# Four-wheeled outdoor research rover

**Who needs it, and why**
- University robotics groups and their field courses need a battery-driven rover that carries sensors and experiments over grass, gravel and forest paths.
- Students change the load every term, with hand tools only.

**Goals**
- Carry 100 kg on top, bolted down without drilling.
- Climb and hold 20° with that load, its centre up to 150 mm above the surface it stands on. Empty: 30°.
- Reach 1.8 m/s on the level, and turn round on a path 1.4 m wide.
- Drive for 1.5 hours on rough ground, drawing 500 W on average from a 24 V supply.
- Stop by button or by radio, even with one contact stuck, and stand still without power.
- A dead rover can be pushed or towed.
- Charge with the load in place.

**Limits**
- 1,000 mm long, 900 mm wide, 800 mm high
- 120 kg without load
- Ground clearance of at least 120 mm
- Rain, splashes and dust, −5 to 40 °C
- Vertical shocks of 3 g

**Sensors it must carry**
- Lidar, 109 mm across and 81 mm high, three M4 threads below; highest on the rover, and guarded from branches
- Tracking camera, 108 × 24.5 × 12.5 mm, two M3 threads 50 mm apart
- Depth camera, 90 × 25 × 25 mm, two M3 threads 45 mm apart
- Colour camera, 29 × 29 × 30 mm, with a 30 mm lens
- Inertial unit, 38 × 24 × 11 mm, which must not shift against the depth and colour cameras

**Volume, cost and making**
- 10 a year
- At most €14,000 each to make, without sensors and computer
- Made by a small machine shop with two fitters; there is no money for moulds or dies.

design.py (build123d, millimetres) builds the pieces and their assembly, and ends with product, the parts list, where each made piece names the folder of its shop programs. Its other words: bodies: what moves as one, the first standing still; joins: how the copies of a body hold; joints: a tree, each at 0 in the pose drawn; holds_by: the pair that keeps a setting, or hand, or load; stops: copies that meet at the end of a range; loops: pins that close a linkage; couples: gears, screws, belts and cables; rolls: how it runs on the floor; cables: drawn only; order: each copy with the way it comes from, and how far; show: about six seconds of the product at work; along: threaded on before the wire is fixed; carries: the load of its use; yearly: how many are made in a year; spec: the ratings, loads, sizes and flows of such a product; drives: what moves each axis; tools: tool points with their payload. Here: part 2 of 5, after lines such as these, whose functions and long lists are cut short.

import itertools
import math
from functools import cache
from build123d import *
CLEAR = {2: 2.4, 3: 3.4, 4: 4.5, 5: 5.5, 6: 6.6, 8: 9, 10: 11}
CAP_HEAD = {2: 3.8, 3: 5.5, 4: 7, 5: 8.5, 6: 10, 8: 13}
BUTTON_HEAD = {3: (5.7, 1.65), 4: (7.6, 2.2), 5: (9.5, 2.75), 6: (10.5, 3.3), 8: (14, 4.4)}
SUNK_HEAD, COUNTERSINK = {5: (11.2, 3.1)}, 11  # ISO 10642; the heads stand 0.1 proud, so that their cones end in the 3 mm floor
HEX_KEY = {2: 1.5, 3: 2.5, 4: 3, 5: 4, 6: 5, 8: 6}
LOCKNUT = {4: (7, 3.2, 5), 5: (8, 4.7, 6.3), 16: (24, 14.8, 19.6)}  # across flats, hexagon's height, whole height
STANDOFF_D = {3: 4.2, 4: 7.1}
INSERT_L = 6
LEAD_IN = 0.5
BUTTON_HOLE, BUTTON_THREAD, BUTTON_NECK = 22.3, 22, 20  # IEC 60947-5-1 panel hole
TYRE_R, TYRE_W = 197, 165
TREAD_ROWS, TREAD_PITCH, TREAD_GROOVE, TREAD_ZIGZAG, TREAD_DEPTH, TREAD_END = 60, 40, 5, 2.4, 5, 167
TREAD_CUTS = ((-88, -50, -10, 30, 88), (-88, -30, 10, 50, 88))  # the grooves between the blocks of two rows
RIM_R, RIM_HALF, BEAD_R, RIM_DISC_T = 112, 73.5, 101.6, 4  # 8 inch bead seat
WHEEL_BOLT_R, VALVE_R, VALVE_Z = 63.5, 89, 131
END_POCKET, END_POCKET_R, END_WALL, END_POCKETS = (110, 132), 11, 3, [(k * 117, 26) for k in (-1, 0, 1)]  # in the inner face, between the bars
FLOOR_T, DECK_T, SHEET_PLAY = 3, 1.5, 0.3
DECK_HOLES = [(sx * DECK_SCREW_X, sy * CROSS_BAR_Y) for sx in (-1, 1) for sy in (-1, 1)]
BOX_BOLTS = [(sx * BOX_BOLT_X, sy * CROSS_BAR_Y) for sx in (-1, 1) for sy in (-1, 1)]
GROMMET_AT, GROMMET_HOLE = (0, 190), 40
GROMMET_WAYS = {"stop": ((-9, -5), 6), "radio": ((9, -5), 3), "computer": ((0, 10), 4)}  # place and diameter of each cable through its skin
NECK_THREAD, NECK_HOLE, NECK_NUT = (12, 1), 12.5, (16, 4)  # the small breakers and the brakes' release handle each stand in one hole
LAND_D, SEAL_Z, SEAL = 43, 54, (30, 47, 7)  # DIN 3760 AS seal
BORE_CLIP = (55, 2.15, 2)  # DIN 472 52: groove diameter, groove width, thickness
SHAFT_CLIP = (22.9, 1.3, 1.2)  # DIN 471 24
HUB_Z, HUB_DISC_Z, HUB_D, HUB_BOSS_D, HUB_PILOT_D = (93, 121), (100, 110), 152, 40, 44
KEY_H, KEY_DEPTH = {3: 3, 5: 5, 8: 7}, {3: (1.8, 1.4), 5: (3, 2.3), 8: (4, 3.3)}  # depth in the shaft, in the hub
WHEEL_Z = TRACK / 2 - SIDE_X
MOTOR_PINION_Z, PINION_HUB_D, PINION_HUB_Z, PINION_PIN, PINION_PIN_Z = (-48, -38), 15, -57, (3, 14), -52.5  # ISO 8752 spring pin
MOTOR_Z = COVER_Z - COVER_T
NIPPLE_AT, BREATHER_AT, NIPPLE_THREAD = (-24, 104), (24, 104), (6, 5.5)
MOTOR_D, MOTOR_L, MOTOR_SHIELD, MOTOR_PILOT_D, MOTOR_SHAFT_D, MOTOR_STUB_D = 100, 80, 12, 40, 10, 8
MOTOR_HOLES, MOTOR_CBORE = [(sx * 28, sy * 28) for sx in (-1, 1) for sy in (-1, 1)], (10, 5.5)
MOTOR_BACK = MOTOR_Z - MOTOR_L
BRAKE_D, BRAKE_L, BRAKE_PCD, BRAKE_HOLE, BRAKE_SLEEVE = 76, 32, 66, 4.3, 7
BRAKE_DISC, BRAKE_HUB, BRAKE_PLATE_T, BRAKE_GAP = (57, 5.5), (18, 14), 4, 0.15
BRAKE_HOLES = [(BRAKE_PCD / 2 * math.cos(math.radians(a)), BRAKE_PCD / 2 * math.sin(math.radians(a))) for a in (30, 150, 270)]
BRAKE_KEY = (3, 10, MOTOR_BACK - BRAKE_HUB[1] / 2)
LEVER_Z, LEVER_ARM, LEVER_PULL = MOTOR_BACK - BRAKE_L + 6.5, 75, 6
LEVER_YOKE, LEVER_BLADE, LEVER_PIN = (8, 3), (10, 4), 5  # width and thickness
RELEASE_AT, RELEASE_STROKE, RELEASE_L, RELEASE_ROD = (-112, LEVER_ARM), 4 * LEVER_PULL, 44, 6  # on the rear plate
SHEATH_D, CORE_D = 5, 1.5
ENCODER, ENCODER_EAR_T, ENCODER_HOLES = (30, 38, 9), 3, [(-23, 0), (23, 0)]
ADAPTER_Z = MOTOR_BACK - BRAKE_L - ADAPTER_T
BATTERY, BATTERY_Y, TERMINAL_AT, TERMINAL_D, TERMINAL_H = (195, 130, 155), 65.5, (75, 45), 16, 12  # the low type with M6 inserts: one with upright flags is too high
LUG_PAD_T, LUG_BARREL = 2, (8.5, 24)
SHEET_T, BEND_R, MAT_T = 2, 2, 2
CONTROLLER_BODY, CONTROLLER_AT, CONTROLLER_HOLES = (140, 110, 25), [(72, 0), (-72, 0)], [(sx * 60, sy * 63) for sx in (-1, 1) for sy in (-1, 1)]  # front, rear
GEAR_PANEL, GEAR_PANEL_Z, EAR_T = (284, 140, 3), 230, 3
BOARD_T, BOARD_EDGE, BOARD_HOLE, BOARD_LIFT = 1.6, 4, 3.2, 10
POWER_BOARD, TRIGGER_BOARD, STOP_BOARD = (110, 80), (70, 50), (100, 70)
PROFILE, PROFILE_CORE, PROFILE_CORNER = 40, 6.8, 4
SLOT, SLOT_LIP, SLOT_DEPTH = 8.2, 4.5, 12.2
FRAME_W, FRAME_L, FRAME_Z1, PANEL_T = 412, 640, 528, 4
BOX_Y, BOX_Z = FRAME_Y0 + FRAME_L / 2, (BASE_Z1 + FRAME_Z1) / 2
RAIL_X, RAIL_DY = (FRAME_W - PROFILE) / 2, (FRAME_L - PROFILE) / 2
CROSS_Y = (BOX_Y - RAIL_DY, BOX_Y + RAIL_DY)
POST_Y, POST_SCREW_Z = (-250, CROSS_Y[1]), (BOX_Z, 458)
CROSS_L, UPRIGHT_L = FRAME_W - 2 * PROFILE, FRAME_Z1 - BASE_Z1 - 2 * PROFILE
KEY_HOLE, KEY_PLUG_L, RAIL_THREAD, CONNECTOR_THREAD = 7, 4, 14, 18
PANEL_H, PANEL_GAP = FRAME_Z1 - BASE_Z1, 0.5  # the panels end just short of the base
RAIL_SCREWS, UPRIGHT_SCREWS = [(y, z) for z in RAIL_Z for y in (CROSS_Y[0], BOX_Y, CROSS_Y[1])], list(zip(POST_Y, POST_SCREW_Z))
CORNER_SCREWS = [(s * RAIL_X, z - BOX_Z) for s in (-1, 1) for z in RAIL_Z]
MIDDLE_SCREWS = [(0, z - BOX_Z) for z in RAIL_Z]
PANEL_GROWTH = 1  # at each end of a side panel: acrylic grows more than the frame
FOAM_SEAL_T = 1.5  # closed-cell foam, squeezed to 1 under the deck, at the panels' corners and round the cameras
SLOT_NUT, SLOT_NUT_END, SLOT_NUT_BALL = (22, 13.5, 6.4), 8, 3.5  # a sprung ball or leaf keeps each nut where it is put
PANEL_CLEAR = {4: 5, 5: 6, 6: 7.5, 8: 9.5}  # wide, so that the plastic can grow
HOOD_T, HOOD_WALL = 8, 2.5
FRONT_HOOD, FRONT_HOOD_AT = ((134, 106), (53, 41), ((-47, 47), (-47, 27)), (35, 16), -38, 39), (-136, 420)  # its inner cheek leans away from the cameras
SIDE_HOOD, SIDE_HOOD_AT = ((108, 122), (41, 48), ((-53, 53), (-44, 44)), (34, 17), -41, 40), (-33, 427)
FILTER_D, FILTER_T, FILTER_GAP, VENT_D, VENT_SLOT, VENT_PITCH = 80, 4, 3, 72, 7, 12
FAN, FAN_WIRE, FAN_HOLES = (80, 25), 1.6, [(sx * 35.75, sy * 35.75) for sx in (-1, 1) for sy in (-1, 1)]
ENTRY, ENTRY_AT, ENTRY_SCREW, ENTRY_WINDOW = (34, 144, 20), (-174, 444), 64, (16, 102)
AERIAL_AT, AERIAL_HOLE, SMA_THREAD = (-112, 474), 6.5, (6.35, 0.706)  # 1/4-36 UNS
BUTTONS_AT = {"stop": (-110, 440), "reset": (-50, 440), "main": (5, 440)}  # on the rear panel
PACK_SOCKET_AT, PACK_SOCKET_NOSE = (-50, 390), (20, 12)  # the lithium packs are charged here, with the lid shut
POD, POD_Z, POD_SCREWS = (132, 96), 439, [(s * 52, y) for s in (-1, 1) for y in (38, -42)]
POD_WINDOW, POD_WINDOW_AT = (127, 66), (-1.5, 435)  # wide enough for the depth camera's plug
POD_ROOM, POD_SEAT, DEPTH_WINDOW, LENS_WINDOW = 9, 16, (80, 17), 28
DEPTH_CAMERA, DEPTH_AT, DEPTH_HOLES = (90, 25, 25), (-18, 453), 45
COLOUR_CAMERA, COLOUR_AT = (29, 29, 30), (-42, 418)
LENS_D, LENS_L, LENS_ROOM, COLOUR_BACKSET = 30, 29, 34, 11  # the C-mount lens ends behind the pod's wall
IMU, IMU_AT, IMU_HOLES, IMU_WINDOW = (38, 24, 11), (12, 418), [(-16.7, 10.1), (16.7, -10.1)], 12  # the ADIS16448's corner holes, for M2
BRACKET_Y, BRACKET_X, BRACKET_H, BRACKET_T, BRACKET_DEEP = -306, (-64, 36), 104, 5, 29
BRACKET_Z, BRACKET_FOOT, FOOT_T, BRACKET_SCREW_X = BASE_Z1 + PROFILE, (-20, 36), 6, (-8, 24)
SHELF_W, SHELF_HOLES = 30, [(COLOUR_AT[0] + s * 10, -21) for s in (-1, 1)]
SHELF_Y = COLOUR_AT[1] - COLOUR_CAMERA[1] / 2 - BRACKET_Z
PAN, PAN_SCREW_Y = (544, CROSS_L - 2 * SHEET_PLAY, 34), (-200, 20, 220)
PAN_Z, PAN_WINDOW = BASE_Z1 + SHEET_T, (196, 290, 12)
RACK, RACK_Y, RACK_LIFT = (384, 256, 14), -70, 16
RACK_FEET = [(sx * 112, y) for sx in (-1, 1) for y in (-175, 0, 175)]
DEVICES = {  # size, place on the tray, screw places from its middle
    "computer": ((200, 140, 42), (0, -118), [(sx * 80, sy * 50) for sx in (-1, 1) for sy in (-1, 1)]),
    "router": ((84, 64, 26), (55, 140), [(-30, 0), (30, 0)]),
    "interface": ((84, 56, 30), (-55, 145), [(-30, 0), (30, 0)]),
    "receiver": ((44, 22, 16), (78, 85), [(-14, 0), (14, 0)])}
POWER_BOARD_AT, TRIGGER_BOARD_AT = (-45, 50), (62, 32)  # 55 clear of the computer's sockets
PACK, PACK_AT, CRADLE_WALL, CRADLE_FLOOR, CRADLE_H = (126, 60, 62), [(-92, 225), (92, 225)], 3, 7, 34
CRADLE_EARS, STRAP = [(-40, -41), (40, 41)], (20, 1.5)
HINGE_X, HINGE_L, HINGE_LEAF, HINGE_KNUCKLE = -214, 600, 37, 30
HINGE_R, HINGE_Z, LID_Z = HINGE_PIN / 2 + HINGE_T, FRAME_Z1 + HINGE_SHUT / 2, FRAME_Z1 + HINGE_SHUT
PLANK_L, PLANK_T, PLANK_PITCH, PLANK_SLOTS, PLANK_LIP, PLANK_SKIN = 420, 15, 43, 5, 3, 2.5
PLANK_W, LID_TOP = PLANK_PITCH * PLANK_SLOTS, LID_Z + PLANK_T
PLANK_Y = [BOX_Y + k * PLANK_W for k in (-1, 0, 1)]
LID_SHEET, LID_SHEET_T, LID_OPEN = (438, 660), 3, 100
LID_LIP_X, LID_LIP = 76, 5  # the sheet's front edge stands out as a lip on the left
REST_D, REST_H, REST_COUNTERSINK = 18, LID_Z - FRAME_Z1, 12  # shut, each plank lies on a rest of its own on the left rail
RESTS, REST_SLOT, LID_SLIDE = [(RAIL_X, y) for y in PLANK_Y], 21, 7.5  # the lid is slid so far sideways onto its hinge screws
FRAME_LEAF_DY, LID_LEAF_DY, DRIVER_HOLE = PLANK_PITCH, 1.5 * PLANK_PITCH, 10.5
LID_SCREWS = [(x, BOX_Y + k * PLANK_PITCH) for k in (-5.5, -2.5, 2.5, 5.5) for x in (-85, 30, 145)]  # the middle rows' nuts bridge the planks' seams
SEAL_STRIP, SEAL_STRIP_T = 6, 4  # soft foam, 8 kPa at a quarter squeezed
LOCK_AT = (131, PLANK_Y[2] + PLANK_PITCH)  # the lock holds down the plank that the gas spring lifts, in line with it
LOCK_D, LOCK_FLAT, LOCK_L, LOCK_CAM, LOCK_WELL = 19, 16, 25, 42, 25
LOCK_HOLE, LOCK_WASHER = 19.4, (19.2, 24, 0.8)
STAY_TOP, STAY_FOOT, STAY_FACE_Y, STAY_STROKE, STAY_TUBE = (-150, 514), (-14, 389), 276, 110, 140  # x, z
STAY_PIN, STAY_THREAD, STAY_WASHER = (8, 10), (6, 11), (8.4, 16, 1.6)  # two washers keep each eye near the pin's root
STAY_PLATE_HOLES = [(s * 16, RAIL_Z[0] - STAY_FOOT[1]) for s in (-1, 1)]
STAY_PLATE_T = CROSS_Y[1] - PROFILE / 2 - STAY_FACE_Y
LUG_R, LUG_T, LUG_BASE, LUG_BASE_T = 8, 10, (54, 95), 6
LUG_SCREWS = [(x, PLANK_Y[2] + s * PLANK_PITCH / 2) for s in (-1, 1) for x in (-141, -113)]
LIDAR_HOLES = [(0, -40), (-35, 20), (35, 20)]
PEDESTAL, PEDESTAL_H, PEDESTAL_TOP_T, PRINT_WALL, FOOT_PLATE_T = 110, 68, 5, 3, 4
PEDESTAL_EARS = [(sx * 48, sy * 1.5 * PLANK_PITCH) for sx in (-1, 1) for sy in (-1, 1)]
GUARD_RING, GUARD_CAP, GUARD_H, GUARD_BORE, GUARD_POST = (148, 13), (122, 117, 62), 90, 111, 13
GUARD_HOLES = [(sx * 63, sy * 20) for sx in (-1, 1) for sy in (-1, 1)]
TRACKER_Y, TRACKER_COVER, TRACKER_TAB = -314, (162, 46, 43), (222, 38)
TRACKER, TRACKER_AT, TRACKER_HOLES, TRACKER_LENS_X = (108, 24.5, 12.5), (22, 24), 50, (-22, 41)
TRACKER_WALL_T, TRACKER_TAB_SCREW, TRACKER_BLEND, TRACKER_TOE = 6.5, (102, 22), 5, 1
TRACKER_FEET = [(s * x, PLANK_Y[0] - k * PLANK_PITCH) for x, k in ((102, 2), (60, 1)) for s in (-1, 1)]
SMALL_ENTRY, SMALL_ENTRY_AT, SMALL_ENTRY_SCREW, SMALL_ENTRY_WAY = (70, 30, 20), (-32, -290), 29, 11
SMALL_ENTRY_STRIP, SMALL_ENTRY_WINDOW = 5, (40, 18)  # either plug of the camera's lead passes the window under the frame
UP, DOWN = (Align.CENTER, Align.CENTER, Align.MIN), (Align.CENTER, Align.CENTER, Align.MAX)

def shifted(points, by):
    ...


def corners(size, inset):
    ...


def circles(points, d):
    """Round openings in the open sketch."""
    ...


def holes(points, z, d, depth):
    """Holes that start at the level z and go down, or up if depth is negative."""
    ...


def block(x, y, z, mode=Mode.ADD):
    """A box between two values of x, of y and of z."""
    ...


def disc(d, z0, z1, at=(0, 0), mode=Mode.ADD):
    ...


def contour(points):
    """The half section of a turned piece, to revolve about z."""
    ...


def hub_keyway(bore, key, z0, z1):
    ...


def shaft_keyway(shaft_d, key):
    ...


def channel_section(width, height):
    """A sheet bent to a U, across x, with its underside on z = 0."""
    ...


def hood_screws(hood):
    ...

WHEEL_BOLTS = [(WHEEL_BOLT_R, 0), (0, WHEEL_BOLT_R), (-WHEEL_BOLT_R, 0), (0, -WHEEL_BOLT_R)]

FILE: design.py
# ---- Box frame
@cache
def profile_section():
    half = PROFILE / 2
    slot = [(SLOT / 2, half), (SLOT / 2, half - SLOT_LIP), (6, half - SLOT_LIP), (6, half - 1.8), (11.8, half - 1.8), (11.8, 13.2), (6.4, half - SLOT_DEPTH)]
    with BuildSketch() as section:
        RectangleRounded(PROFILE, PROFILE, PROFILE_CORNER)
        with PolarLocations(0, 4):
            Polygon(*slot[::-1], *[(-x, y) for x, y in slot], align=None, mode=Mode.SUBTRACT)
        with GridLocations(31.8, 31.8, 2, 2):
            RectangleRounded(4.6, 4.6, 2, mode=Mode.SUBTRACT)
        Circle(PROFILE_CORE / 2, mode=Mode.SUBTRACT)
    return section.sketch


def tapped_profile(length, thread):
    """A length of profile about z = 0, its core tapped M8 at both ends."""
    extrude(profile_section(), amount=length / 2, both=True)
    holes([(0, 0)], length / 2, 8, thread)
    holes([(0, 0)], -length / 2, 8, -thread)


KEY_HOLES = [((0, 90, 0), y - BOX_Y) for y in CROSS_Y] + [((90, 0, 0), y - BOX_Y) for y in POST_Y]


def make_long_rail():
    with BuildPart() as rail:
        tapped_profile(FRAME_L, RAIL_THREAD)
        with Locations(*[Location((0, 0, z), turn) for turn, z in KEY_HOLES]):
            Cylinder(KEY_HOLE / 2, PROFILE, mode=Mode.SUBTRACT)  # for the key of the connecting screws
    return rail.part


def make_cross_rail():
    with BuildPart() as rail:
        tapped_profile(CROSS_L, CONNECTOR_THREAD)
    return rail.part


def make_upright():
    with BuildPart() as upright:
        tapped_profile(UPRIGHT_L, CONNECTOR_THREAD)
    return upright.part


# ---- Box panels, drawn about the middle of their height
def on_panel(point):
    return point[0], point[1] - BOX_Z


def panel_blank(width):
    with Locations((0, PANEL_GAP / 2)):
        Rectangle(width, PANEL_H - PANEL_GAP)


def vent_slots(at):
    for k in range(-2, 3):
        with Locations((at[0], at[1] + k * VENT_PITCH)):
            SlotOverall(round(2 * math.sqrt((VENT_D / 2) ** 2 - (k * VENT_PITCH) ** 2)), VENT_SLOT, mode=Mode.SUBTRACT)


def vent(at, hood):
    """Slots behind a hood, and the holes for its screws."""
    vent_slots(at)
    circles(shifted(hood_screws(hood), at), PANEL_CLEAR[4])


def end_panel_blank():
    panel_blank(FRAME_W + 2 * PANEL_T)
    circles(CORNER_SCREWS, PANEL_CLEAR[8])
    circles(MIDDLE_SCREWS, PANEL_CLEAR[6])


def make_front_panel():
    with BuildPart() as panel:
        with BuildSketch():
            end_panel_blank()
            vent(on_panel(FRONT_HOOD_AT), FRONT_HOOD)
            circles(shifted(FAN_HOLES, on_panel(FRONT_HOOD_AT)), CLEAR[4])
            circles(shifted(POD_SCREWS, on_panel((0, POD_Z))), CLEAR[3])
            with Locations(on_panel(POD_WINDOW_AT)):
                RectangleRounded(*POD_WINDOW, 4, mode=Mode.SUBTRACT)
            circles([on_panel(COLOUR_AT)], LENS_ROOM + 1)
        extrude(amount=PANEL_T)
    return panel.part


def make_rear_panel():
    with BuildPart() as panel:
        with BuildSketch():
            end_panel_blank()
            circles([on_panel(at) for at in (*BUTTONS_AT.values(), PACK_SOCKET_AT)], BUTTON_HOLE)
        extrude(amount=PANEL_T)
    return panel.part


def make_side_panel():
    on_side = lambda point: (point[0] - BOX_Y, point[1] - BOX_Z)
    with BuildPart() as panel:
        with BuildSketch():
            panel_blank(FRAME_L - 2 * PANEL_GROWTH)
            circles([on_side(at) for at in RAIL_SCREWS + UPRIGHT_SCREWS], PANEL_CLEAR[6])
            vent(on_side(SIDE_HOOD_AT), SIDE_HOOD)
            circles(shifted([(0, -ENTRY_SCREW), (0, ENTRY_SCREW)], on_side(ENTRY_AT)), PANEL_CLEAR[5])
            circles([on_side(AERIAL_AT)], AERIAL_HOLE)
            with Locations(on_side(ENTRY_AT)):
                RectangleRounded(*ENTRY_WINDOW, 3, mode=Mode.SUBTRACT)
        extrude(amount=PANEL_T)
    return panel.part


def make_corner_seal():
    with BuildPart() as seal:
        with BuildSketch():
            panel_blank(PANEL_T)
        extrude(amount=FOAM_SEAL_T)
    return seal.part


def hood_body(hood):
    """A flange with a filter pocket and a grille, under a rain hood that is open below."""
    flange, _, cheeks, top, low, depth = hood
    with BuildSketch() as outline:
        RectangleRounded(*flange, 4)
        circles(hood_screws(hood), CLEAR[4])
    extrude(outline.sketch, amount=HOOD_T)
    for wall, mode in ((0, Mode.ADD), (HOOD_WALL, Mode.SUBTRACT)):
        sections = []
        for z, (x0, x1), y in zip((HOOD_T, depth - wall), cheeks, top):
            with BuildSketch(Plane.XY.offset(z)) as section:
                with Locations((x0 + wall, low - wall)):
                    Rectangle(x1 - x0 - 2 * wall, y - low, align=Align.MIN)
            sections.append(section.sketch)
        loft(sections, mode=mode)
    with BuildSketch() as grille:
        Circle(VENT_D / 2)
        Rectangle(VENT_D, 2 * (top[0] - 2 * HOOD_WALL), mode=Mode.INTERSECT)
        with GridLocations(16, 0, 4, 1):
            Rectangle(2, VENT_D, mode=Mode.SUBTRACT)
    extrude(grille.sketch, amount=HOOD_T, mode=Mode.SUBTRACT)
    disc(FILTER_D + 0.5, 0, FILTER_GAP, mode=Mode.SUBTRACT)


def nose_edges(part, depth):
    """The edges that bound a hood's roof and cheeks."""
    outer = [f for f in part.faces() if abs(f.center().Z - depth) < 1e-3][0]
    return outer.edges().filter_by(lambda e: e.center().Y > outer.bounding_box().min.Y + 1)


def make_front_hood():
    with BuildPart() as hood:
        hood_body(FRONT_HOOD)
        fillet(nose_edges(hood, FRONT_HOOD[5]), 3)
        holes(FAN_HOLES, 0, 5, -INSERT_L - 0.8)  # brass inserts
    return hood.part


def make_side_hood():
    with BuildPart() as hood:
        hood_body(SIDE_HOOD)
        fillet(nose_edges(hood, SIDE_HOOD[5]), 3)
    return hood.part


def make_filter_pad():
    with BuildPart() as pad:
        Cylinder(FILTER_D / 2, FILTER_T, align=UP)
    return pad.part


DEPTH_ON_POD, COLOUR_ON_POD = shifted([DEPTH_AT, COLOUR_AT], (0, -POD_Z))


def make_camera_pod():
    (width, height), (depth_x, depth_y) = POD, DEPTH_ON_POD
    with BuildPart() as pod:
        with BuildSketch(Plane.YZ):
            Polygon((height / 2, 0), (height / 2, 7), (26, 21), (6, 12), (4 - height / 2, 12), (-height / 2, 8), (-height / 2, 0), align=None)
        extrude(amount=width / 2, both=True)
        chamfer([e for e in pod.edges() if abs(e.center().X) > width / 2 - 0.1 and e.center().Z > 1], 1.5)
        with BuildSketch(Plane.XY.offset(10)):  # the depth camera's frame, under the brow
            with Locations((depth_x + 0.5, depth_y - 2)):
                RectangleRounded(DEPTH_CAMERA[0] + 6, DEPTH_CAMERA[1] + 3, 3)
        extrude(amount=8)
        with BuildSketch():
            with Locations((0, -3)):
                RectangleRounded(width - 2 * PRINT_WALL, 66, 4)
            with Locations(COLOUR_ON_POD):
                Circle((LENS_ROOM + 1) / 2)
        extrude(amount=POD_ROOM, mode=Mode.SUBTRACT)
        for size, reach in (((DEPTH_CAMERA[0] + 1, DEPTH_CAMERA[1] + 1), POD_SEAT), (DEPTH_WINDOW, 25)):
            with BuildSketch():
                with Locations((depth_x, depth_y)):
                    SlotOverall(*size)
            extrude(amount=reach, mode=Mode.SUBTRACT)
        disc(LENS_WINDOW, 0, 15, COLOUR_ON_POD, Mode.SUBTRACT)
        holes(POD_SCREWS, 0, 4, -INSERT_L - 1)  # brass inserts
    return pod.part


def make_camera_seal():
    with BuildPart() as seal:
        with BuildSketch():
            SlotOverall(*DEPTH_CAMERA[:2])
            SlotOverall(*DEPTH_WINDOW, mode=Mode.SUBTRACT)
        extrude(amount=FOAM_SEAL_T)
    return seal.part


def make_lens_seal():
    with BuildPart() as seal:
        with BuildSketch():
            Circle(LENS_ROOM / 2)
            circles([(0, 0)], LENS_D - 4)
        extrude(amount=FOAM_SEAL_T)
    return seal.part


def on_bracket(point):
    return point[0], point[1] - BRACKET_Z


DEPTH_SCREWS = shifted([(-DEPTH_HOLES / 2, 0), (DEPTH_HOLES / 2, 0)], on_bracket(DEPTH_AT))
IMU_SCREWS = shifted(IMU_HOLES, on_bracket(IMU_AT))
BRACKET_FOOT_HOLES = [(x, BRACKET_Y - CROSS_Y[0]) for x in BRACKET_SCREW_X]
SHELF_X = (COLOUR_AT[0] - SHELF_W / 2, COLOUR_AT[0] + SHELF_W / 2)


def make_sensor_bracket():
    with BuildPart() as bracket:
        block(BRACKET_X, (0, BRACKET_H), (-BRACKET_T, 0))
        block(BRACKET_FOOT, (0, FOOT_T), (-BRACKET_DEEP, 0))
        block(SHELF_X, (SHELF_Y - BRACKET_T, SHELF_Y), (-BRACKET_DEEP, 0))
        holes([on_bracket(COLOUR_AT)], 0, LENS_ROOM, COLOUR_BACKSET)
        holes([on_bracket(IMU_AT)], 0, IMU_WINDOW, BRACKET_T)
        holes(DEPTH_SCREWS, 0, CLEAR[3], BRACKET_T)
        holes(IMU_SCREWS, 0, 2, BRACKET_T)
        for points, d in ((BRACKET_FOOT_HOLES, CLEAR[6]), (SHELF_HOLES, CLEAR[3])):
            with Locations(*[Location((x, 0, z), (-90, 0, 0)) for x, z in points]):
                Cylinder(d / 2, SHELF_Y, align=UP, mode=Mode.SUBTRACT)
    return bracket.part


# ---- Inside the box
def in_pan(points):
    return shifted(points, (0, -BOX_Y))


RACK_STANDOFFS = shifted(RACK_FEET, (0, RACK_Y))
CRADLE_STUDS = [p for at in PACK_AT for p in shifted(CRADLE_EARS, at)]
PAN_HOLES = [(in_pan(BOX_BOLTS), CLEAR[6]), (in_pan(DECK_HOLES), 13), (in_pan([GROMMET_AT]), GROMMET_HOLE + 11),
             (in_pan(RACK_STANDOFFS), STANDOFF_D[4]), (in_pan(CRADLE_STUDS), 4)]


def make_box_floor():
    with BuildPart() as pan:
        extrude(channel_section(*PAN[1:]), amount=PAN[0] / 2, both=True)
        for points, d in PAN_HOLES:
            holes(points, SHEET_T, d, SHEET_T)
        with BuildSketch():
            with Locations((0, -BOX_Y)):
                RectangleRounded(*PAN_WINDOW)
        extrude(amount=SHEET_T, mode=Mode.SUBTRACT)
        with Locations(*[Location((0, y - BOX_Y, PROFILE / 2), (0, 90, 0)) for y in PAN_SCREW_Y]):
            Hole(PANEL_CLEAR[6] / 2)
    return pan.part


BOARD_FEET = shifted(corners(POWER_BOARD, BOARD_EDGE), POWER_BOARD_AT) + shifted(corners(TRIGGER_BOARD, BOARD_EDGE), TRIGGER_BOARD_AT)
DEVICE_SCREWS = [p for _, at, screws in DEVICES.values() for p in shifted(screws, at)]
RACK_HOLES = [(RACK_FEET + DEVICE_SCREWS, CLEAR[4]), (BOARD_FEET, STANDOFF_D[3])]


def make_equipment_tray():
    with BuildPart() as tray:
        extrude(channel_section(*RACK[1:]), amount=RACK[0] / 2, both=True)
        for points, d in RACK_HOLES:
            holes(points, SHEET_T, d, SHEET_T)
    return tray.part


def make_pack_cradle():
    room = (PACK[0] + 1, PACK[1] + 1)
    with BuildPart() as cradle:
        with BuildSketch():
            RectangleRounded(room[0] + 2 * CRADLE_WALL, room[1] + 2 * CRADLE_WALL, 4)
        extrude(amount=CRADLE_H)
        with BuildSketch():
            with Locations(*[(x, math.copysign(room[1] / 2 + 7, y)) for x, y in CRADLE_EARS]):
                RectangleRounded(16, 20, 4)
            circles(CRADLE_EARS, CLEAR[4])
        extrude(amount=FOOT_PLATE_T)
        block((-room[0] / 2, room[0] / 2), (-room[1] / 2, room[1] / 2), (CRADLE_FLOOR, CRADLE_H), Mode.SUBTRACT)
        chamfer(cradle.faces().sort_by(Axis.Z)[-1].inner_wires()[0].edges(), 1)
        way = STRAP[0] / 2 + 1  # the strap passes under the floor and up through the walls
        block((-way, way), (-room[1], room[1]), (0, 3), Mode.SUBTRACT)
        for s in (-1, 1):
            block((-way, way), (s * PACK[1] / 2, s * room[1]), (0, CRADLE_H), Mode.SUBTRACT)
    return cradle.part


def bare_board(size):
    with BuildSketch() as outline:
        RectangleRounded(*size, 3)
        circles(corners(size, BOARD_EDGE), BOARD_HOLE)
    extrude(outline.sketch, amount=BOARD_T)


def make_power_board():
    with BuildPart() as board:
        bare_board(POWER_BOARD)
    return board.part


def make_trigger_board():
    with BuildPart() as board:
        bare_board(TRIGGER_BOARD)
    return board.part


def make_stop_board():
    with BuildPart() as board:
        bare_board(STOP_BOARD)
    return board.part


# ---- Lid
@cache
def plank_section():
    """Slots open upward and downward in turn, and a plank ends in the middle of a lower one."""
    slot = [(SLOT / 2, 0), (SLOT / 2, PLANK_LIP), (11.5, PLANK_LIP), (7, PLANK_T - PLANK_SKIN)]
    slot += [(-x, y) for x, y in slot[::-1]]
    with BuildSketch() as section:
        Rectangle(PLANK_W, PLANK_T, align=(Align.CENTER, Align.MIN))
        with GridLocations(PLANK_PITCH, 0, PLANK_SLOTS + 1, 1):
            Polygon(*slot, align=None, mode=Mode.SUBTRACT)
        with GridLocations(PLANK_PITCH, 0, PLANK_SLOTS, 1):
            Polygon(*[(-x, PLANK_T - y) for x, y in slot], align=None, mode=Mode.SUBTRACT)
    return section.sketch


DRIVER_HOLES = [(-RAIL_X, s * FRAME_LEAF_DY) for s in (-1, 1)]
LOCK_ON_PLANK = (LOCK_AT[0], LOCK_AT[1] - PLANK_Y[2])


def make_lid_plank():
    with BuildPart() as plank:
        extrude(Plane.YZ * plank_section(), amount=PLANK_L / 2, both=True)
        holes(DRIVER_HOLES, PLANK_T, DRIVER_HOLE, PLANK_T)  # the way to the hinge screws
    return plank.part


def make_lock_plank():
    with BuildPart() as plank:
        add(make_lid_plank())
        holes([LOCK_ON_PLANK], PLANK_T, LOCK_WELL, PLANK_T - PLANK_SKIN)  # the lock's flange bears on the plank's skin
        holes([LOCK_ON_PLANK], PLANK_T, LOCK_HOLE, PLANK_T)
    return plank.part


def make_lid_sheet():
    with BuildSketch() as lock_hole:
        Circle(LOCK_D / 2 + 0.1)
        Rectangle(2 * LOCK_D, LOCK_FLAT + 0.2, mode=Mode.INTERSECT)
    with BuildPart() as sheet:
        with BuildSketch():
            RectangleRounded(*LID_SHEET, 3)
            with Locations((HINGE_X, 0)):
                RectangleRounded(2 * HINGE_LEAF + 2, HINGE_L + 4, 2, mode=Mode.SUBTRACT)
            with Locations((LID_LIP_X, LID_LIP - LID_SHEET[1] / 2)):
                Rectangle(LID_SHEET[0], LID_LIP, align=Align.MAX, mode=Mode.SUBTRACT)
            circles(in_pan(LID_SCREWS + LUG_SCREWS), PANEL_CLEAR[5])
            with Locations(*shifted(in_pan(RESTS), (LID_SLIDE / 2, 0))):
                SlotCenterToCenter(LID_SLIDE, REST_SLOT, mode=Mode.SUBTRACT)
            with Locations(*in_pan([LOCK_AT])):
                add(lock_hole.sketch, mode=Mode.SUBTRACT)
        extrude(amount=LID_SHEET_T)
    return sheet.part


def make_lid_gasket():
    inner = (CROSS_L + 2 * PROFILE_CORNER, FRAME_L - 2 * PROFILE + 2 * PROFILE_CORNER)
    with BuildPart() as gasket:
        with BuildSketch():
            RectangleRounded(inner[0] + 2 * SEAL_STRIP, inner[1] + 2 * SEAL_STRIP, 6)
            RectangleRounded(*inner, 2, mode=Mode.SUBTRACT)
        extrude(amount=SEAL_STRIP_T)
    return gasket.part


def make_lid_rest():
    with BuildPart() as rest:
        Cylinder(REST_D / 2, REST_H, align=UP)
        with Locations((0, 0, REST_H)):
            CounterSinkHole(CLEAR[5] / 2, REST_COUNTERSINK / 2, counter_sink_angle=90)
    return rest.part

def make_stay_plate():
    with BuildPart() as plate:
        with BuildSketch():
            with BuildLine():
                for at in ((0, 0), *STAY_PLATE_HOLES):
                    CenterArc(at, 10, 0, 360)
            make_hull()
            circles(STAY_PLATE_HOLES, CLEAR[6])
            circles([(0, 0)], STAY_THREAD[0])
        extrude(amount=STAY_PLATE_T)
    return plate.part


LUG_DROP = LID_Z - LID_SHEET_T - STAY_TOP[1]
LUG_HOLES = shifted(LUG_SCREWS, (-STAY_TOP[0], -STAY_FACE_Y))
LUG_BASE_X, LUG_BASE_Y = (-LUG_R, LUG_BASE[0] - LUG_R), (LUG_T - LUG_BASE[1], LUG_T)


def make_stay_lug():
    with BuildPart() as lug:
        block(LUG_BASE_X, LUG_BASE_Y, (LUG_DROP - LUG_BASE_T, LUG_DROP))
        block((-LUG_R, LUG_R), (0, LUG_T), (-LUG_R, LUG_DROP))
        holes(LUG_HOLES, LUG_DROP, CLEAR[5], LUG_BASE_T)
        with Locations(Rot(-90, 0, 0)):
            Cylinder(STAY_THREAD[0] / 2, LUG_T, align=UP, mode=Mode.SUBTRACT)
    return lug.part


# ---- Lidar and tracking camera mounts
def make_lidar_pedestal():
    with BuildPart() as pedestal:
        with BuildSketch():
            RectangleRounded(PEDESTAL, PEDESTAL, 5)
        extrude(amount=PEDESTAL_H)
        disc(GUARD_RING[0] + 4, PEDESTAL_H - PEDESTAL_TOP_T, PEDESTAL_H)
        with BuildSketch():
            with Locations(*[(x, y - math.copysign(7, y)) for x, y in PEDESTAL_EARS]):
                RectangleRounded(13, 28, 5)
            circles(PEDESTAL_EARS, CLEAR[5])
        extrude(amount=FOOT_PLATE_T)
        with BuildSketch():
            RectangleRounded(PEDESTAL - 2 * PRINT_WALL, PEDESTAL - 2 * PRINT_WALL, 2)
        extrude(amount=PEDESTAL_H - PEDESTAL_TOP_T, mode=Mode.SUBTRACT)
        holes(LIDAR_HOLES + GUARD_HOLES, PEDESTAL_H, CLEAR[4], PEDESTAL_TOP_T)
    return pedestal.part


def make_lidar_guard():
    (ring_d, ring_h), (cap_d0, cap_d1, cap_z), bore = GUARD_RING, GUARD_CAP, GUARD_BORE / 2
    with BuildPart() as guard:
        with BuildSketch(Plane.XZ) as half:
            Polygon((bore, 0), (ring_d / 2, 0), (ring_d / 2 - 1, ring_h), (bore, ring_h), align=None)
            Polygon((bore, cap_z), (cap_d0 / 2, cap_z), (cap_d1 / 2, GUARD_H), (0, GUARD_H), (0, GUARD_H - 5), (bore, GUARD_H - 5), align=None)
            fillet([v for v in half.vertices() if v.X > bore + 1 and (abs(v.Y - ring_h) < 0.1 or abs(v.Y - GUARD_H) < 0.1)], 5)
        revolve(axis=Axis.Z)
        with BuildPart(mode=Mode.PRIVATE) as post:
            with BuildSketch(Plane.XZ):
                Polygon((bore + 0.5, 2), (ring_d / 2 - 1.5, 2), (ring_d / 2 - 1.5, ring_h), (cap_d0 / 2 + 3.5, cap_z), (cap_d1 / 2 - 1, GUARD_H - 6), (bore + 0.5, GUARD_H - 6), align=None)
            extrude(amount=GUARD_POST / 2, both=True)
            fillet([e for e in post.edges() if abs(e.center().Y) > 1 and e.center().X > bore + 4 and e.center().Z > 3], 2)
        with PolarLocations(0, 4, 45):
            add(post.part)
        block((-ring_d / 2, -bore + 2), (-7, 7), (0, ring_h + 1), Mode.SUBTRACT)  # the lidar's lead
        holes(GUARD_HOLES, 0, 5, -INSERT_L - 2)  # brass inserts
    return guard.part


TRACKER_SCREWS = shifted([(-TRACKER_HOLES / 2, 0), (TRACKER_HOLES / 2, 0)], TRACKER_AT)
TRACKER_SCREW_Y = TRACKER_COVER[1] + 1.5
TAB_SCREWS = [(s * TRACKER_TAB_SCREW[0], TRACKER_TAB_SCREW[1]) for s in (-1, 1)]
TRACKER_FOOT_HOLES = shifted(TRACKER_FEET, (0, -TRACKER_Y))


def across(points, y, d, depth):
    """Holes at (x, z) that start at y and go toward +y."""
    with Locations(*[Location((x, y, z), (-90, 0, 0)) for x, z in points]):
        Cylinder(d / 2, depth, align=UP, mode=Mode.SUBTRACT)


def make_tracker_mount():
    (tab_w, tab_h), (width, deep, high) = TRACKER_TAB, TRACKER_COVER
    back = deep + TRACKER_WALL_T
    with BuildPart() as mount:
        with BuildSketch():
            RectangleRounded(tab_w, 74, 5, align=(Align.CENTER, Align.MIN))
            circles(TRACKER_FOOT_HOLES, CLEAR[5])
        extrude(amount=FOOT_PLATE_T)
        block((-tab_w / 2, tab_w / 2), (deep, back), (0, tab_h))
        block((-width / 2, width / 2), (deep, back), (0, high))
        with BuildSketch(Plane.YZ.offset(-width / 2), Plane.YZ.offset(width / 2 - 5)):
            Polygon((back, FOOT_PLATE_T), (72, FOOT_PLATE_T), (back, tab_h), align=None)
        extrude(amount=5)
        with Locations(*[Location((x, deep, z), (90, 0, 0)) for x, z in TRACKER_SCREWS]):
            Cylinder(5, deep - PRINT_WALL - TRACKER[2], align=UP)
        across(TRACKER_SCREWS, 0, CLEAR[3], back)
        across(TRACKER_SCREWS, TRACKER_SCREW_Y, 6.5, back - TRACKER_SCREW_Y)
        across(TAB_SCREWS, deep, 5, TRACKER_WALL_T)  # brass inserts
    return mount.part


SMALL_ENTRY_SCREWS = shifted([(-SMALL_ENTRY_SCREW, 0), (SMALL_ENTRY_SCREW, 0)], SMALL_ENTRY_AT)


def make_tracker_cover():
    (tab_w, tab_h), (width, deep, high), wall = TRACKER_TAB, TRACKER_COVER, PRINT_WALL
    screws = shifted(SMALL_ENTRY_SCREWS, (0, -TRACKER_Y))
    with BuildPart() as cover:
        block((-width / 2, width / 2), (0, deep), (FOOT_PLATE_T, high))
        fillet([e for e in cover.edges() if e.center().Z > FOOT_PLATE_T + 1 and e.center().Y < deep - 1], 4)
        block((-tab_w / 2, tab_w / 2), (deep - wall, deep), (FOOT_PLATE_T, tab_h))
        with BuildSketch(Plane.XY.offset(FOOT_PLATE_T)):  # the cheeks blend into the tabs
            with Locations((0, deep - wall - TRACKER_BLEND / 2)):
                Rectangle(width + 2 * TRACKER_BLEND, TRACKER_BLEND)
            circles([(s * (width / 2 + TRACKER_BLEND), deep - wall - TRACKER_BLEND) for s in (-1, 1)], 2 * TRACKER_BLEND)
        extrude(amount=tab_h - FOOT_PLATE_T)
        with BuildSketch(Plane.XZ.offset(-deep)):  # and into the foot plate
            with Locations((0, FOOT_PLATE_T)):
                Rectangle(width + 2 * TRACKER_BLEND, TRACKER_TOE + TRACKER_BLEND, align=(Align.CENTER, Align.MIN))
            circles([(s * (width / 2 + TRACKER_BLEND), FOOT_PLATE_T + TRACKER_TOE + TRACKER_BLEND) for s in (-1, 1)], 2 * TRACKER_BLEND)
        extrude(amount=deep - 4)
        block((wall - width / 2, width / 2 - wall), (wall, deep), (0, high - wall), Mode.SUBTRACT)
        with Locations(*[(x, y, high - 1) for x, y in screws]):
            Cylinder(4.5, INSERT_L - 1, align=DOWN)
        holes(screws, high, 4, INSERT_L)  # brass inserts
        with BuildSketch(Plane.XY.offset(high)):
            with Locations((SMALL_ENTRY_AT[0], SMALL_ENTRY_AT[1] - TRACKER_Y)):
                RectangleRounded(*SMALL_ENTRY_WINDOW, 3)
        extrude(amount=-wall, mode=Mode.SUBTRACT)
        with BuildSketch(Plane.XZ):
            with Locations((25.5, TRACKER_AT[1])):
                RectangleRounded(93, 23, 3)
        extrude(amount=-wall, mode=Mode.SUBTRACT)
        block((-63, -20), (0, 1.5), (TRACKER_AT[1] - 14, TRACKER_AT[1] + 14), Mode.SUBTRACT)  # shallow field over the plug
        block((-76, -62), (0, 1.5), (TRACKER_AT[1] - 6, TRACKER_AT[1] + 6), Mode.SUBTRACT)
        across(TAB_SCREWS, deep - wall, CLEAR[4], wall)
    return cover.part


def make_tracker_gusset():
    (foot_x, foot_y), side, back = TRACKER_FOOT_HOLES[0], -TRACKER_COVER[0] / 2 - 0.5, TRACKER_COVER[1] - PRINT_WALL - 0.5
    with BuildPart() as gusset:
        block((foot_x - 7, side), (8, back), (0, PRINT_WALL))
        with BuildSketch(Plane.YZ.offset(side)):
            Polygon((8, 0), (back, 0), (back, 32), (28, 32), (8, 20), align=None)
        extrude(amount=-12)
        block((side - TRACKER_BLEND, side), (back - TRACKER_BLEND, back), (0, TRACKER_TAB[1]), Mode.SUBTRACT)  # clears the cover's blends
        block((side - TRACKER_BLEND, side), (0, back), (0, TRACKER_TOE + TRACKER_BLEND), Mode.SUBTRACT)
        holes([(foot_x, foot_y)], PRINT_WALL, CLEAR[5], PRINT_WALL)
    return gusset.part


# ---- Bought: fasteners
def socket(d, z, key):
    with BuildSketch(Plane.XY.offset(z)) as hexagon:
        RegularPolygon(key / 2, 6, major_radius=False)
    extrude(hexagon.sketch, amount=-d / 2, mode=Mode.SUBTRACT)


def shank(d, length):
    return [(0, -length), (d / 2, -length, min(0.12 * d, 0.6)), (d / 2, 0)]


@cache
def make_cap_screw(d, length):
    with BuildPart() as screw:
        revolve(contour([*shank(d, length), (CAP_HEAD[d] / 2, 0), (CAP_HEAD[d] / 2, d, d / 12), (0, d)]), Axis.Z)
        socket(d, d, HEX_KEY[d])
    return screw.part


@cache
def make_button_screw(d, length):
    head, high = BUTTON_HEAD[d]
    with BuildPart() as screw:
        with BuildSketch(Plane.XZ):
            with BuildLine():
                Polyline((0.42 * d, high), (0, high), (0, -length), (d / 2, -length), (d / 2, 0), (head / 2, 0), (head / 2, 0.15 * high))
                RadiusArc((head / 2, 0.15 * high), (0.42 * d, high), -0.65 * head)
            make_face()
        revolve(axis=Axis.Z)
        socket(0.7 * d, high, 0.62 * d)
    return screw.part


@cache
def make_sunk_screw(d, length):
    head, high = SUNK_HEAD[d]
    with BuildPart() as screw:
        revolve(contour([*shank(d, length)[:2], (d / 2, -high), (head / 2, 0), (0, 0)]), Axis.Z)
        socket(0.8 * d, 0, 0.6 * d)
    return screw.part


def hexagon(flats, z0, z1):
    """A hexagon with turned corners."""
    with BuildPart(mode=Mode.PRIVATE) as head:
        with BuildSketch(Plane.XY.offset(z0)):
            RegularPolygon(flats / 2, 6, major_radius=False)
        extrude(amount=z1 - z0)
        edge = 0.06 * flats
        revolve(contour([(0, z0), (flats / 2 - 0.1, z0), (0.6 * flats, z0 + edge), (0.6 * flats, z1 - edge), (flats / 2 - 0.1, z1), (0, z1)]), Axis.Z, mode=Mode.INTERSECT)
    return head.part


def make_wheel_bolt():
    with BuildPart() as bolt:
        add(hexagon(16, 0, 6.4))
        revolve(contour([*shank(10, 16), (0, 0)]), Axis.Z)
    return bolt.part


@cache
def make_locknut(d):
    flats, high, whole = LOCKNUT[d]
    with BuildPart() as nut:
        add(hexagon(flats, 0, high))
        revolve(contour([(0, high), (0.47 * flats, high), (0.47 * flats, whole, 0.07 * flats), (0, whole)]), Axis.Z)
        disc(d, 0, whole, mode=Mode.SUBTRACT)
    return nut.part


@cache
def make_sleeve(bore, outside, z0, z1):
    """Washers, inserts, standoffs and the lidar's window."""
    with BuildPart() as sleeve:
        disc(outside, z0, z1)
        disc(bore, z0, z1, mode=Mode.SUBTRACT)
    return sleeve.part


@cache
def make_pin(d, z0, z1):
    """Dowels, studs and plugs."""
    with BuildPart() as pin:
        revolve(contour([(0, z0), (d / 2, z0, LEAD_IN), (d / 2, z1, LEAD_IN), (0, z1)]), Axis.Z)
    return pin.part


def make_spring_pin():
    d, length = PINION_PIN
    with BuildPart() as pin:
        revolve(contour([(0.3 * d, -length / 2), (d / 2, -length / 2, 0.1 * d), (d / 2, length / 2, 0.1 * d), (0.3 * d, length / 2)]), Axis.Z)
        block((-0.06 * d, 0.06 * d), (-d, 0), (-length, length), Mode.SUBTRACT)
    return pin.part


def make_grease_nipple():  # DIN 71412 A
    (d, deep), body, head = NIPPLE_THREAD, 3, 10.5
    with BuildPart() as nipple:
        with BuildSketch():
            RegularPolygon(3.5, 6, major_radius=False, rotation=30)
        extrude(amount=body)
        revolve(contour([*shank(d, deep), (3, body), (2.45, 4.4), (2.45, 5.8), (3.25, 6.8), (3.25, 7.9), (1.6, head), (0, head)]), Axis.Z)
        disc(2, head - 0.5, head, mode=Mode.SUBTRACT)
        with Locations((0, 0, head - 0.9)):
            Sphere(0.9)  # the ball that closes it
        disc(2.5, -deep, body, mode=Mode.SUBTRACT)
    return nipple.part


def make_breather():
    with BuildPart() as breather:
        add(hexagon(8, 0, 4))
        revolve(contour([*shank(*NIPPLE_THREAD), (3.5, 0), (3.5, 7, 1), (0, 7)]), Axis.Z)
        disc(3, -NIPPLE_THREAD[1], 5, mode=Mode.SUBTRACT)
    return breather.part


def make_shoulder_screw():
    d, length = STAY_PIN
    with BuildPart() as screw:
        revolve(contour([*shank(*STAY_THREAD), (d / 2 - 0.01, 0), (d / 2 - 0.01, length), (6.5, length), (6.5, length + 5.5, LEAD_IN), (0, length + 5.5)]), Axis.Z)
        socket(6, length + 5.5, 4)
    return screw.part


def slot_nut_body(d, start):
    length, width, thick = SLOT_NUT
    side = [(3.9, 1.2), (3.9, 0), (width / 2, 0), (width / 2, -4), (4.35, -thick)]
    with BuildSketch(Plane.YZ.offset(start)) as section:
        Polygon(*side[::-1], *[(-x, y) for x, y in side], align=None)
    extrude(section.sketch, amount=length)
    Hole(d / 2)


@cache
def make_slot_nut(d):
    with BuildPart() as nut:
        slot_nut_body(d, -SLOT_NUT_END)
        with Locations((SLOT_NUT[0] - SLOT_NUT_END - SLOT_NUT_BALL / 2 - 0.6, 0, SLOT_LIP - SLOT_DEPTH + SLOT_NUT_BALL / 2)):
            Sphere(SLOT_NUT_BALL / 2)  # pressed in by the slot's floor
    return nut.part


def make_plank_nut():
    root, floor, leaf = -SLOT_NUT[2], PLANK_LIP + PLANK_SKIN - PLANK_T, 0.4
    with BuildPart() as nut:
        slot_nut_body(5, -SLOT_NUT[0] / 2)
        with BuildSketch(Plane.XZ):  # the leaf, as the slot's floor bends it
            Polygon((4, root), (8.5, floor), (11, floor), (11, floor + leaf), (8.7, floor + leaf), (4.8, root), align=None)
        extrude(amount=2.5, both=True)
    return nut.part


@cache
def make_key(width, length):
    with BuildPart() as key:
        with BuildSketch():
            SlotOverall(length, width)
        extrude(amount=KEY_H[width])
        chamfer(key.edges().group_by(Axis.Z)[0] + key.edges().group_by(Axis.Z)[-1], 0.3)
    return key.part


def make_bore_circlip():
    outer = BORE_CLIP[0] / 2
    lugs = [(s * 6.3, 4.6 - outer) for s in (-1, 1)]
    with BuildPart() as ring:
        with BuildSketch():
            Circle(outer)
            circles([(0, -0.9)], 2 * outer - 7.6)
            with Locations(*lugs):
                Circle(2.7)
            circles(lugs, 2.5)
            Rectangle(7.6, outer + 1, align=(Align.CENTER, Align.MAX), mode=Mode.SUBTRACT)
        extrude(amount=BORE_CLIP[2])
    return ring.part


def make_shaft_circlip():
    inner = SHAFT_CLIP[0] / 2
    lugs = [(s * 3.8, -inner - 1.7) for s in (-1, 1)]
    with BuildPart() as ring:
        with BuildSketch():
            with Locations((0, 0.5)):
                Circle(inner + 2.4)
            with Locations(*lugs):
                Circle(2.2)
            circles([(0, 0)], 2 * inner)
            circles(lugs, 2)
            Rectangle(3.6, 2 * inner, align=(Align.CENTER, Align.MAX), mode=Mode.SUBTRACT)
        extrude(amount=SHAFT_CLIP[2])
    return ring.part


def make_shaft_seal():
    r, room, width = SEAL[0] / 2, (SEAL[1] - SEAL[0]) / 2, SEAL[2]
    case = [(0.93, 0), (1, 0.1), (1, 0.9), (0.93, 1), (0.76, 1), (0.72, 0.95), (0.72, 0.28)]
    lips = [(0.3, 0.28), (0.25, 0.42), (0.3, 0.56), (0.4, 0.66), (0.36, 0.88), (0.23, 0.95), (0, 0.72), (0.205, 0.28), (0, 0.1), (0, 0.04), (0.22, 0)]
    with BuildPart() as seal:
        revolve(contour([*[(r + a * room, b * width) for a, b in case], *[(r + a * width, b * width) for a, b in lips]]), Axis.Z)
    return seal.part


def make_grommet():
    with BuildPart() as grommet:
        r = GROMMET_HOLE / 2
        revolve(contour([(16, 2.2, 0.5), (16, -DECK_T - 2.2, 0.5), (r + 4, -DECK_T - 2.2, 0.8), (r + 4, -DECK_T), (r, -DECK_T), (r, 0), (r + 4, 0), (r + 4, 2.2, 0.8)]), Axis.Z)
        with BuildSketch(Plane.XY.offset(2.2)):  # its skin closes round the cables, and keeps the batteries' gas out of the box
            Circle(r)
            for at, d in GROMMET_WAYS.values():
                circles([at], d)
        extrude(amount=-0.8)
    return grommet.part


# ---- Bought: wheel, about its own middle
def make_rim():
    web, half = HUB_DISC_Z[1] - WHEEL_Z, RIM_HALF
    with BuildPart() as rim:
        with BuildSketch(Plane.XZ) as section:
            outside = [(90, 0), (96, 46), (BEAD_R, 52), (BEAD_R, half - 5), (RIM_R, half - 4), (RIM_R, half)]
            inside = [(RIM_R - 4, half), (BEAD_R - 2, half - 3.5), (BEAD_R - 2, 53), (94, 47)]
            Polygon(*outside, *inside, (87, web + 13), (79, web + 7), (76, web + RIM_DISC_T), (HUB_PILOT_D / 2, web + RIM_DISC_T), (HUB_PILOT_D / 2, web), (79, web), (88, web - 8),
                    *[(r, -z) for r, z in inside[::-1] + outside[:0:-1]], (89.5, web), align=None)
            fillet([v for v in section.vertices() if abs(v.Y) > 40 and v.X < RIM_R - 1 and abs(abs(v.Y) - half + 5) > 0.1], 2)
        revolve(axis=Axis.Z)
        holes(WHEEL_BOLTS, web + RIM_DISC_T, CLEAR[10], RIM_DISC_T)
        add(make_valve().moved(VALVE_PLACE), mode=Mode.SUBTRACT)
    return rim.part


VALVE_PLACE = Rot(0, 0, 45) * Pos(VALVE_R, 0, VALVE_Z - WHEEL_Z) * Rot(0, -62, 0)


@cache
def make_valve():
    with BuildPart() as valve:
        revolve(contour([(0, -7), (7.5, -7, 1), (7.5, -3), (5.75, -3), (5.75, 2), (7, 2), (7, 7), (4.5, 17), (3.8, 20), (4.8, 20), (4.8, 31, 1), (0, 31)]), Axis.Z)
    return valve.part


def tyre_crown(crown, shoulder):
    """The line over the tread, from shoulder to shoulder."""
    middle = ThreePointArc((crown - 7, -52), (crown, 0), (crown - 7, 52))
    TangentArc(middle @ 1, shoulder, tangent=middle % 1)
    TangentArc(middle @ 0, (shoulder[0], -shoulder[1]), tangent=-(middle % 0))


def tread_block(row, left, right):
    """One zigzag block as a wedge about the axle; it is cut to the crown afterwards."""
    period = TREAD_PITCH / 2
    zigzag = lambda w: TREAD_ZIGZAG * (1 - 2 * abs((w + period / 2) % TREAD_PITCH - period) / period)
    stations = [left, *[w for w in range(-70, 71, 20) if left < w < right], right]
    outline = [(w, -1) for w in stations] + [(w, 1) for w in stations[::-1]]
    root, top = ([(r, zigzag(w) + s * (math.pi * r / TREAD_ROWS - TREAD_GROOVE / 2), w) for w, s in outline] for r in (TREAD_END, TYRE_R + 2))
    walls = [(root[k - 1], root[k], top[k], top[k - 1]) for k in range(len(outline))]
    return Solid(Shell([Face(Wire.make_polygon(p)) for p in (root, top, *walls)])).fix().rotate(Axis.Z, 360 * row / TREAD_ROWS)


def make_tyre():
    flank, seat, step = TYRE_W / 2, RIM_HALF - 5, 720 / TREAD_ROWS
    shoulder, foot, liner = (TYRE_R - 22, flank - 13), (163, flank - 4.5), (TYRE_R - 28, flank - 16)
    side = lambda s, *points: [(r, s * z) for r, z in points]
    with BuildPart() as crown:
        with BuildSketch(Plane.XZ):
            with BuildLine():
                edge = (TYRE_R - 21, flank - 8)
                tyre_crown(TYRE_R, edge)
                Polyline(edge, (TREAD_END - 2, flank - 3), *side(-1, (TREAD_END - 2, flank - 3), edge))
            make_face()
        revolve(axis=Axis.Z, revolution_arc=step)
    with BuildPart() as tread:  # one pitch of the tread: two rows of blocks
        with BuildSketch(Plane.XZ):
            with BuildLine():
                tyre_crown(TYRE_R - TREAD_DEPTH, shoulder)
                Polyline(shoulder, foot, *side(-1, foot, shoulder))
            make_face()
        revolve(axis=Axis.Z, revolution_arc=step)
        for row in range(3):
            for left, right in zip(TREAD_CUTS[row % 2], TREAD_CUTS[row % 2][1:]):
                add(tread_block(row, left + TREAD_GROOVE / 2, right - TREAD_GROOVE / 2) & crown.part)
    with BuildLine(Plane.XZ) as carcass:
        tyre_crown(TYRE_R - TREAD_DEPTH - 5, liner)
        for s in (1, -1):
            Polyline(*side(s, foot, (162, flank - 2.8), (159, flank - 1.8), (158.5, flank - 2.5)))  # scuff rib
            ThreePointArc(*side(s, (158.5, flank - 2.5), (143, flank - 0.1), (122, flank - 6)))
            Polyline(*side(s, (122, flank - 6), (120, flank - 5.5), (118, flank - 8), (RIM_R + 0.5, seat + 2.5), (RIM_R + 0.5, seat + 1), (RIM_R, seat + 1),
                           (BEAD_R, seat), (BEAD_R, seat - 11), (114, seat - 6)))
            ThreePointArc(*side(s, (114, seat - 6), (146, flank - 5), liner))
    skin = tread.faces().sort_by(SortBy.AREA)[:-3]  # all but its two ends and its back
    pitches = [face.rotate(Axis.Z, k * step) for k in range(TREAD_ROWS // 2) for face in skin]
    return Solid(Shell(pitches + [Face.revolve(edge, 360, Axis.Z) for edge in carcass.edges()]))


# ---- Bought: motor, brake and encoder, in the drive's coordinates
MOTOR_LEAD, BRAKE_LEAD = (0, MOTOR_D / 2 + 6, MOTOR_BACK + 18), (0, BRAKE_D / 2, MOTOR_BACK - BRAKE_L / 2)


def make_motor_stator():
    front, back, r, shaft = MOTOR_Z, MOTOR_BACK, MOTOR_D / 2, MOTOR_SHAFT_D / 2 + 0.05
    pilot, room0, room1 = MOTOR_PILOT_D / 2 - 0.02, back + MOTOR_SHIELD, front - MOTOR_SHIELD
    with BuildPart() as stator:
        revolve(contour([(shaft, front + 2.5), (pilot, front + 2.5, LEAD_IN), (pilot, front), (r, front, 1.5), (r, back, 3), (shaft, back), (shaft, room0), (r - 3, room0),
                         (r - 3, room0 + 16), (r - 12, room0 + 16), (r - 12, room1 - 6), (r - 3, room1 - 6), (r - 3, room1), (shaft, room1)]), Axis.Z)  # can, end shields, magnets
        for s in (-1, 1):
            block((s * 13.1, s * (r - 2)), (-4, 4), (room0, room0 + 10))  # brushes
        with Locations(Location(MOTOR_LEAD, (90, 0, 0))):
            Cylinder(8, 8, align=UP)
        holes(MOTOR_HOLES, front, 5, MOTOR_SHIELD - 2)
        holes(BRAKE_HOLES, back, 4, 1 - MOTOR_SHIELD)
    return stator.part


def make_motor_rotor():
    shaft, stub, room0, room1 = MOTOR_SHAFT_D / 2 - 0.005, MOTOR_STUB_D / 2, MOTOR_BACK + MOTOR_SHIELD, MOTOR_Z - MOTOR_SHIELD
    tip, step, end = MOTOR_PINION_Z[1] - 0.5, MOTOR_BACK - BRAKE_HUB[1] - 2, ADAPTER_Z - ENCODER[2] + 2
    with BuildPart() as rotor:
        revolve(contour([(0, tip), (shaft, tip, LEAD_IN), (shaft, room1 - 0.2), (9, room1 - 0.2), (9, room1 - 2), (30, room1 - 2, 3), (30, room1 - 7), (37.3, room1 - 7), (37.3, room0 + 17),
                         (30, room0 + 17), (30, room0 + 12, 3), (13, room0 + 12), (13, room0 + 2), (7, room0 + 2), (7, room0 + 0.2), (shaft, room0 + 0.2), (shaft, step, LEAD_IN), (stub, step),
                         (stub, end, LEAD_IN), (0, end)]), Axis.Z)
        shaft_keyway(MOTOR_SHAFT_D, BRAKE_KEY)
        with Locations(Location((0, 0, PINION_PIN_Z), (0, 90, 0))):
            Hole(PINION_PIN[0] / 2)
    return rotor.part


LEVER_PIVOT = Location((0, 0, LEVER_Z), (0, 90, 0))


def make_brake():
    """As it stands while the robot drives: the coil holds the armature plate off the disc, against the springs."""
    plate, back = MOTOR_BACK - BRAKE_DISC[1] - BRAKE_GAP, MOTOR_BACK - BRAKE_L
    with BuildPart() as brake:
        disc(BRAKE_D, back, plate - BRAKE_PLATE_T)
        chamfer(brake.edges().group_by(Axis.Z)[0], 0.8)
        disc(BRAKE_D - 1, plate - BRAKE_PLATE_T, plate)
        for at in BRAKE_HOLES:
            disc(BRAKE_SLEEVE, plate, MOTOR_BACK, at)
        with Locations(LEVER_PIVOT):
            Cylinder(LEVER_PIN / 2, BRAKE_D + 2 * LEVER_YOKE[1] + 4)
        holes([(0, 0)], MOTOR_BACK, BRAKE_HUB[0] + 1, BRAKE_L)
        holes(BRAKE_HOLES, MOTOR_BACK, BRAKE_HOLE, BRAKE_L)
    return brake.part


def make_brake_lever():
    """A yoke over the brake. Tilted away from the motor, it draws the armature plate off the disc, by two pins inside the brake."""
    (wide, thick), inner = LEVER_YOKE, BRAKE_D / 2 + 1
    with BuildPart() as lever:
        with BuildSketch(Plane.XY.offset(LEVER_Z)):
            Circle(inner + thick)
            Circle(inner, mode=Mode.SUBTRACT)
            with Locations((0, -LEVER_PIN)):
                Rectangle(2 * BRAKE_D, BRAKE_D, align=(Align.CENTER, Align.MIN), mode=Mode.INTERSECT)
        extrude(amount=wide / 2, both=True)
        with Locations((0, inner + thick / 2, LEVER_Z)):
            Box(LEVER_BLADE[0], LEVER_ARM - inner + thick, LEVER_BLADE[1], align=(Align.CENTER, Align.MIN, Align.CENTER))
        holes([(0, LEVER_ARM)], LEVER_Z + wide / 2, CORE_D + 1, wide)
        with Locations(LEVER_PIVOT):
            Hole(LEVER_PIN / 2 + 0.05)
    return lever.part


RELEASE_SEAT, RELEASE_PISTON = 6 - RELEASE_L, (8, 6)


def make_release_bush():
    (piston_d, piston_l), neck = RELEASE_PISTON, NECK_THREAD[0] / 2
    bore, guide, shoulder = piston_d / 2 + 0.05, RELEASE_ROD / 2 + 0.05, RELEASE_SEAT + piston_l + RELEASE_STROKE
    with BuildPart() as bush:
        revolve(contour([(SHEATH_D / 2, -RELEASE_L), (neck, -RELEASE_L, LEAD_IN), (neck, -END_WALL - 3), (9, -END_WALL - 3), (9, -END_WALL), (neck, -END_WALL), (neck, 8, LEAD_IN),
                         (guide, 8), (guide, shoulder), (bore, shoulder), (bore, RELEASE_SEAT), (SHEATH_D / 2, RELEASE_SEAT)]), Axis.Z)
    return bush.part


def make_release_handle():
    """Pulled out and given a quarter turn, its rod jams in the bush."""
    with BuildPart() as handle:
        disc(RELEASE_PISTON[0], RELEASE_SEAT, RELEASE_SEAT + RELEASE_PISTON[1])
        disc(RELEASE_ROD, RELEASE_SEAT, 26)
        with BuildSketch(Plane.XY.offset(24)):
            SlotOverall(54, 12)
        extrude(amount=10)
        fillet(handle.edges().group_by(Axis.Z)[-1], 3)
    return handle.part


def make_neck_nut():
    with BuildPart() as nut:
        add(hexagon(NECK_NUT[0], 0, NECK_NUT[1]))
        Hole(NECK_THREAD[0] / 2)
    return nut.part


def make_brake_disc():
    face = MOTOR_BACK - BRAKE_GAP / 2
    with BuildPart() as rotor:
        for d, length in (BRAKE_DISC, BRAKE_HUB):
            disc(d, face - length, face)
        holes([(0, 0)], face, MOTOR_SHAFT_D, BRAKE_HUB[1])
        hub_keyway(MOTOR_SHAFT_D, BRAKE_KEY, face - BRAKE_HUB[1], face)
    return rotor.part


def make_encoder_body():
    with BuildPart() as body:
        with BuildSketch(Plane.XY.offset(ADAPTER_Z)):
            with Locations((0, (ENCODER[1] - ENCODER[0]) / 2)):
                RectangleRounded(*ENCODER[:2], 8)
        extrude(amount=-ENCODER[2])
        with BuildSketch(Plane.XY.offset(ADAPTER_Z)):
            SlotCenterToCenter(math.dist(*ENCODER_HOLES), 8)
            circles(ENCODER_HOLES, CLEAR[3])
        extrude(amount=-ENCODER_EAR_T)
        holes([(0, 0)], ADAPTER_Z, 26, ENCODER[2] - 1.2)
    return body.part


def make_code_wheel():
    with BuildPart() as wheel:
        disc(14, ADAPTER_Z - 7, ADAPTER_Z - 1)
        disc(25, ADAPTER_Z - 5, ADAPTER_Z - 4)
        disc(MOTOR_STUB_D, ADAPTER_Z - 7, ADAPTER_Z, mode=Mode.SUBTRACT)
    return wheel.part


# ---- Bought: power
TERMINALS = [(s * TERMINAL_AT[0], TERMINAL_AT[1]) for s in (-1, 1)]


def make_battery():
    length, width, high = BATTERY
    with BuildPart() as battery:
        with BuildSketch():
            RectangleRounded(length - 2, width - 2, 5)
        extrude(amount=high - 18)
        with BuildSketch(Plane.XY.offset(high - 18)):
            RectangleRounded(length, width, 6)
        extrude(amount=18)
        for at in TERMINALS:
            disc(TERMINAL_D, high, high + TERMINAL_H, at)
        holes(TERMINALS, high + TERMINAL_H, 6, TERMINAL_H - 2)
    return battery.part


def make_battery_lug():
    d, reach = LUG_BARREL
    with BuildPart() as lug:
        with BuildSketch():
            Circle(7)
            Rectangle(reach / 2, d - 2, align=(Align.MIN, Align.CENTER))
            circles([(0, 0)], 6.4)
        extrude(amount=LUG_PAD_T)
        with Locations(Location((reach, 0, d / 2 - 0.5), (0, -90, 0))):
            Cylinder(d / 2, reach - TERMINAL_D / 2 - 1, align=UP)
    return lug.part


def make_terminal_cover():
    """A rubber boot over a terminal, its screw and the lug's barrel."""
    d, reach = LUG_BARREL
    with BuildPart() as cover:
        disc(TERMINAL_D + 4, -5, d + 1)
        block((0, reach), (-d / 2 - 2, d / 2 + 2), (-1, d + 1))
        disc(TERMINAL_D - 0.6, -5, d - 0.3, mode=Mode.SUBTRACT)  # stretched onto the terminal
        block((0, reach), (-d / 2 - 0.2, d / 2 + 0.2), (-5, d - 0.3), Mode.SUBTRACT)
    return cover.part


def make_controller():
    length, width, high = CONTROLLER_BODY
    with BuildPart() as controller:
        with BuildSketch():
            RectangleRounded(length, GEAR_PANEL[1], 4)
            circles(CONTROLLER_HOLES, CLEAR[5])
        extrude(amount=GEAR_PANEL[2])
        Box(length, width, high, align=UP)
        chamfer(controller.edges().group_by(Axis.Z)[-1], 1.5)
    return controller.part
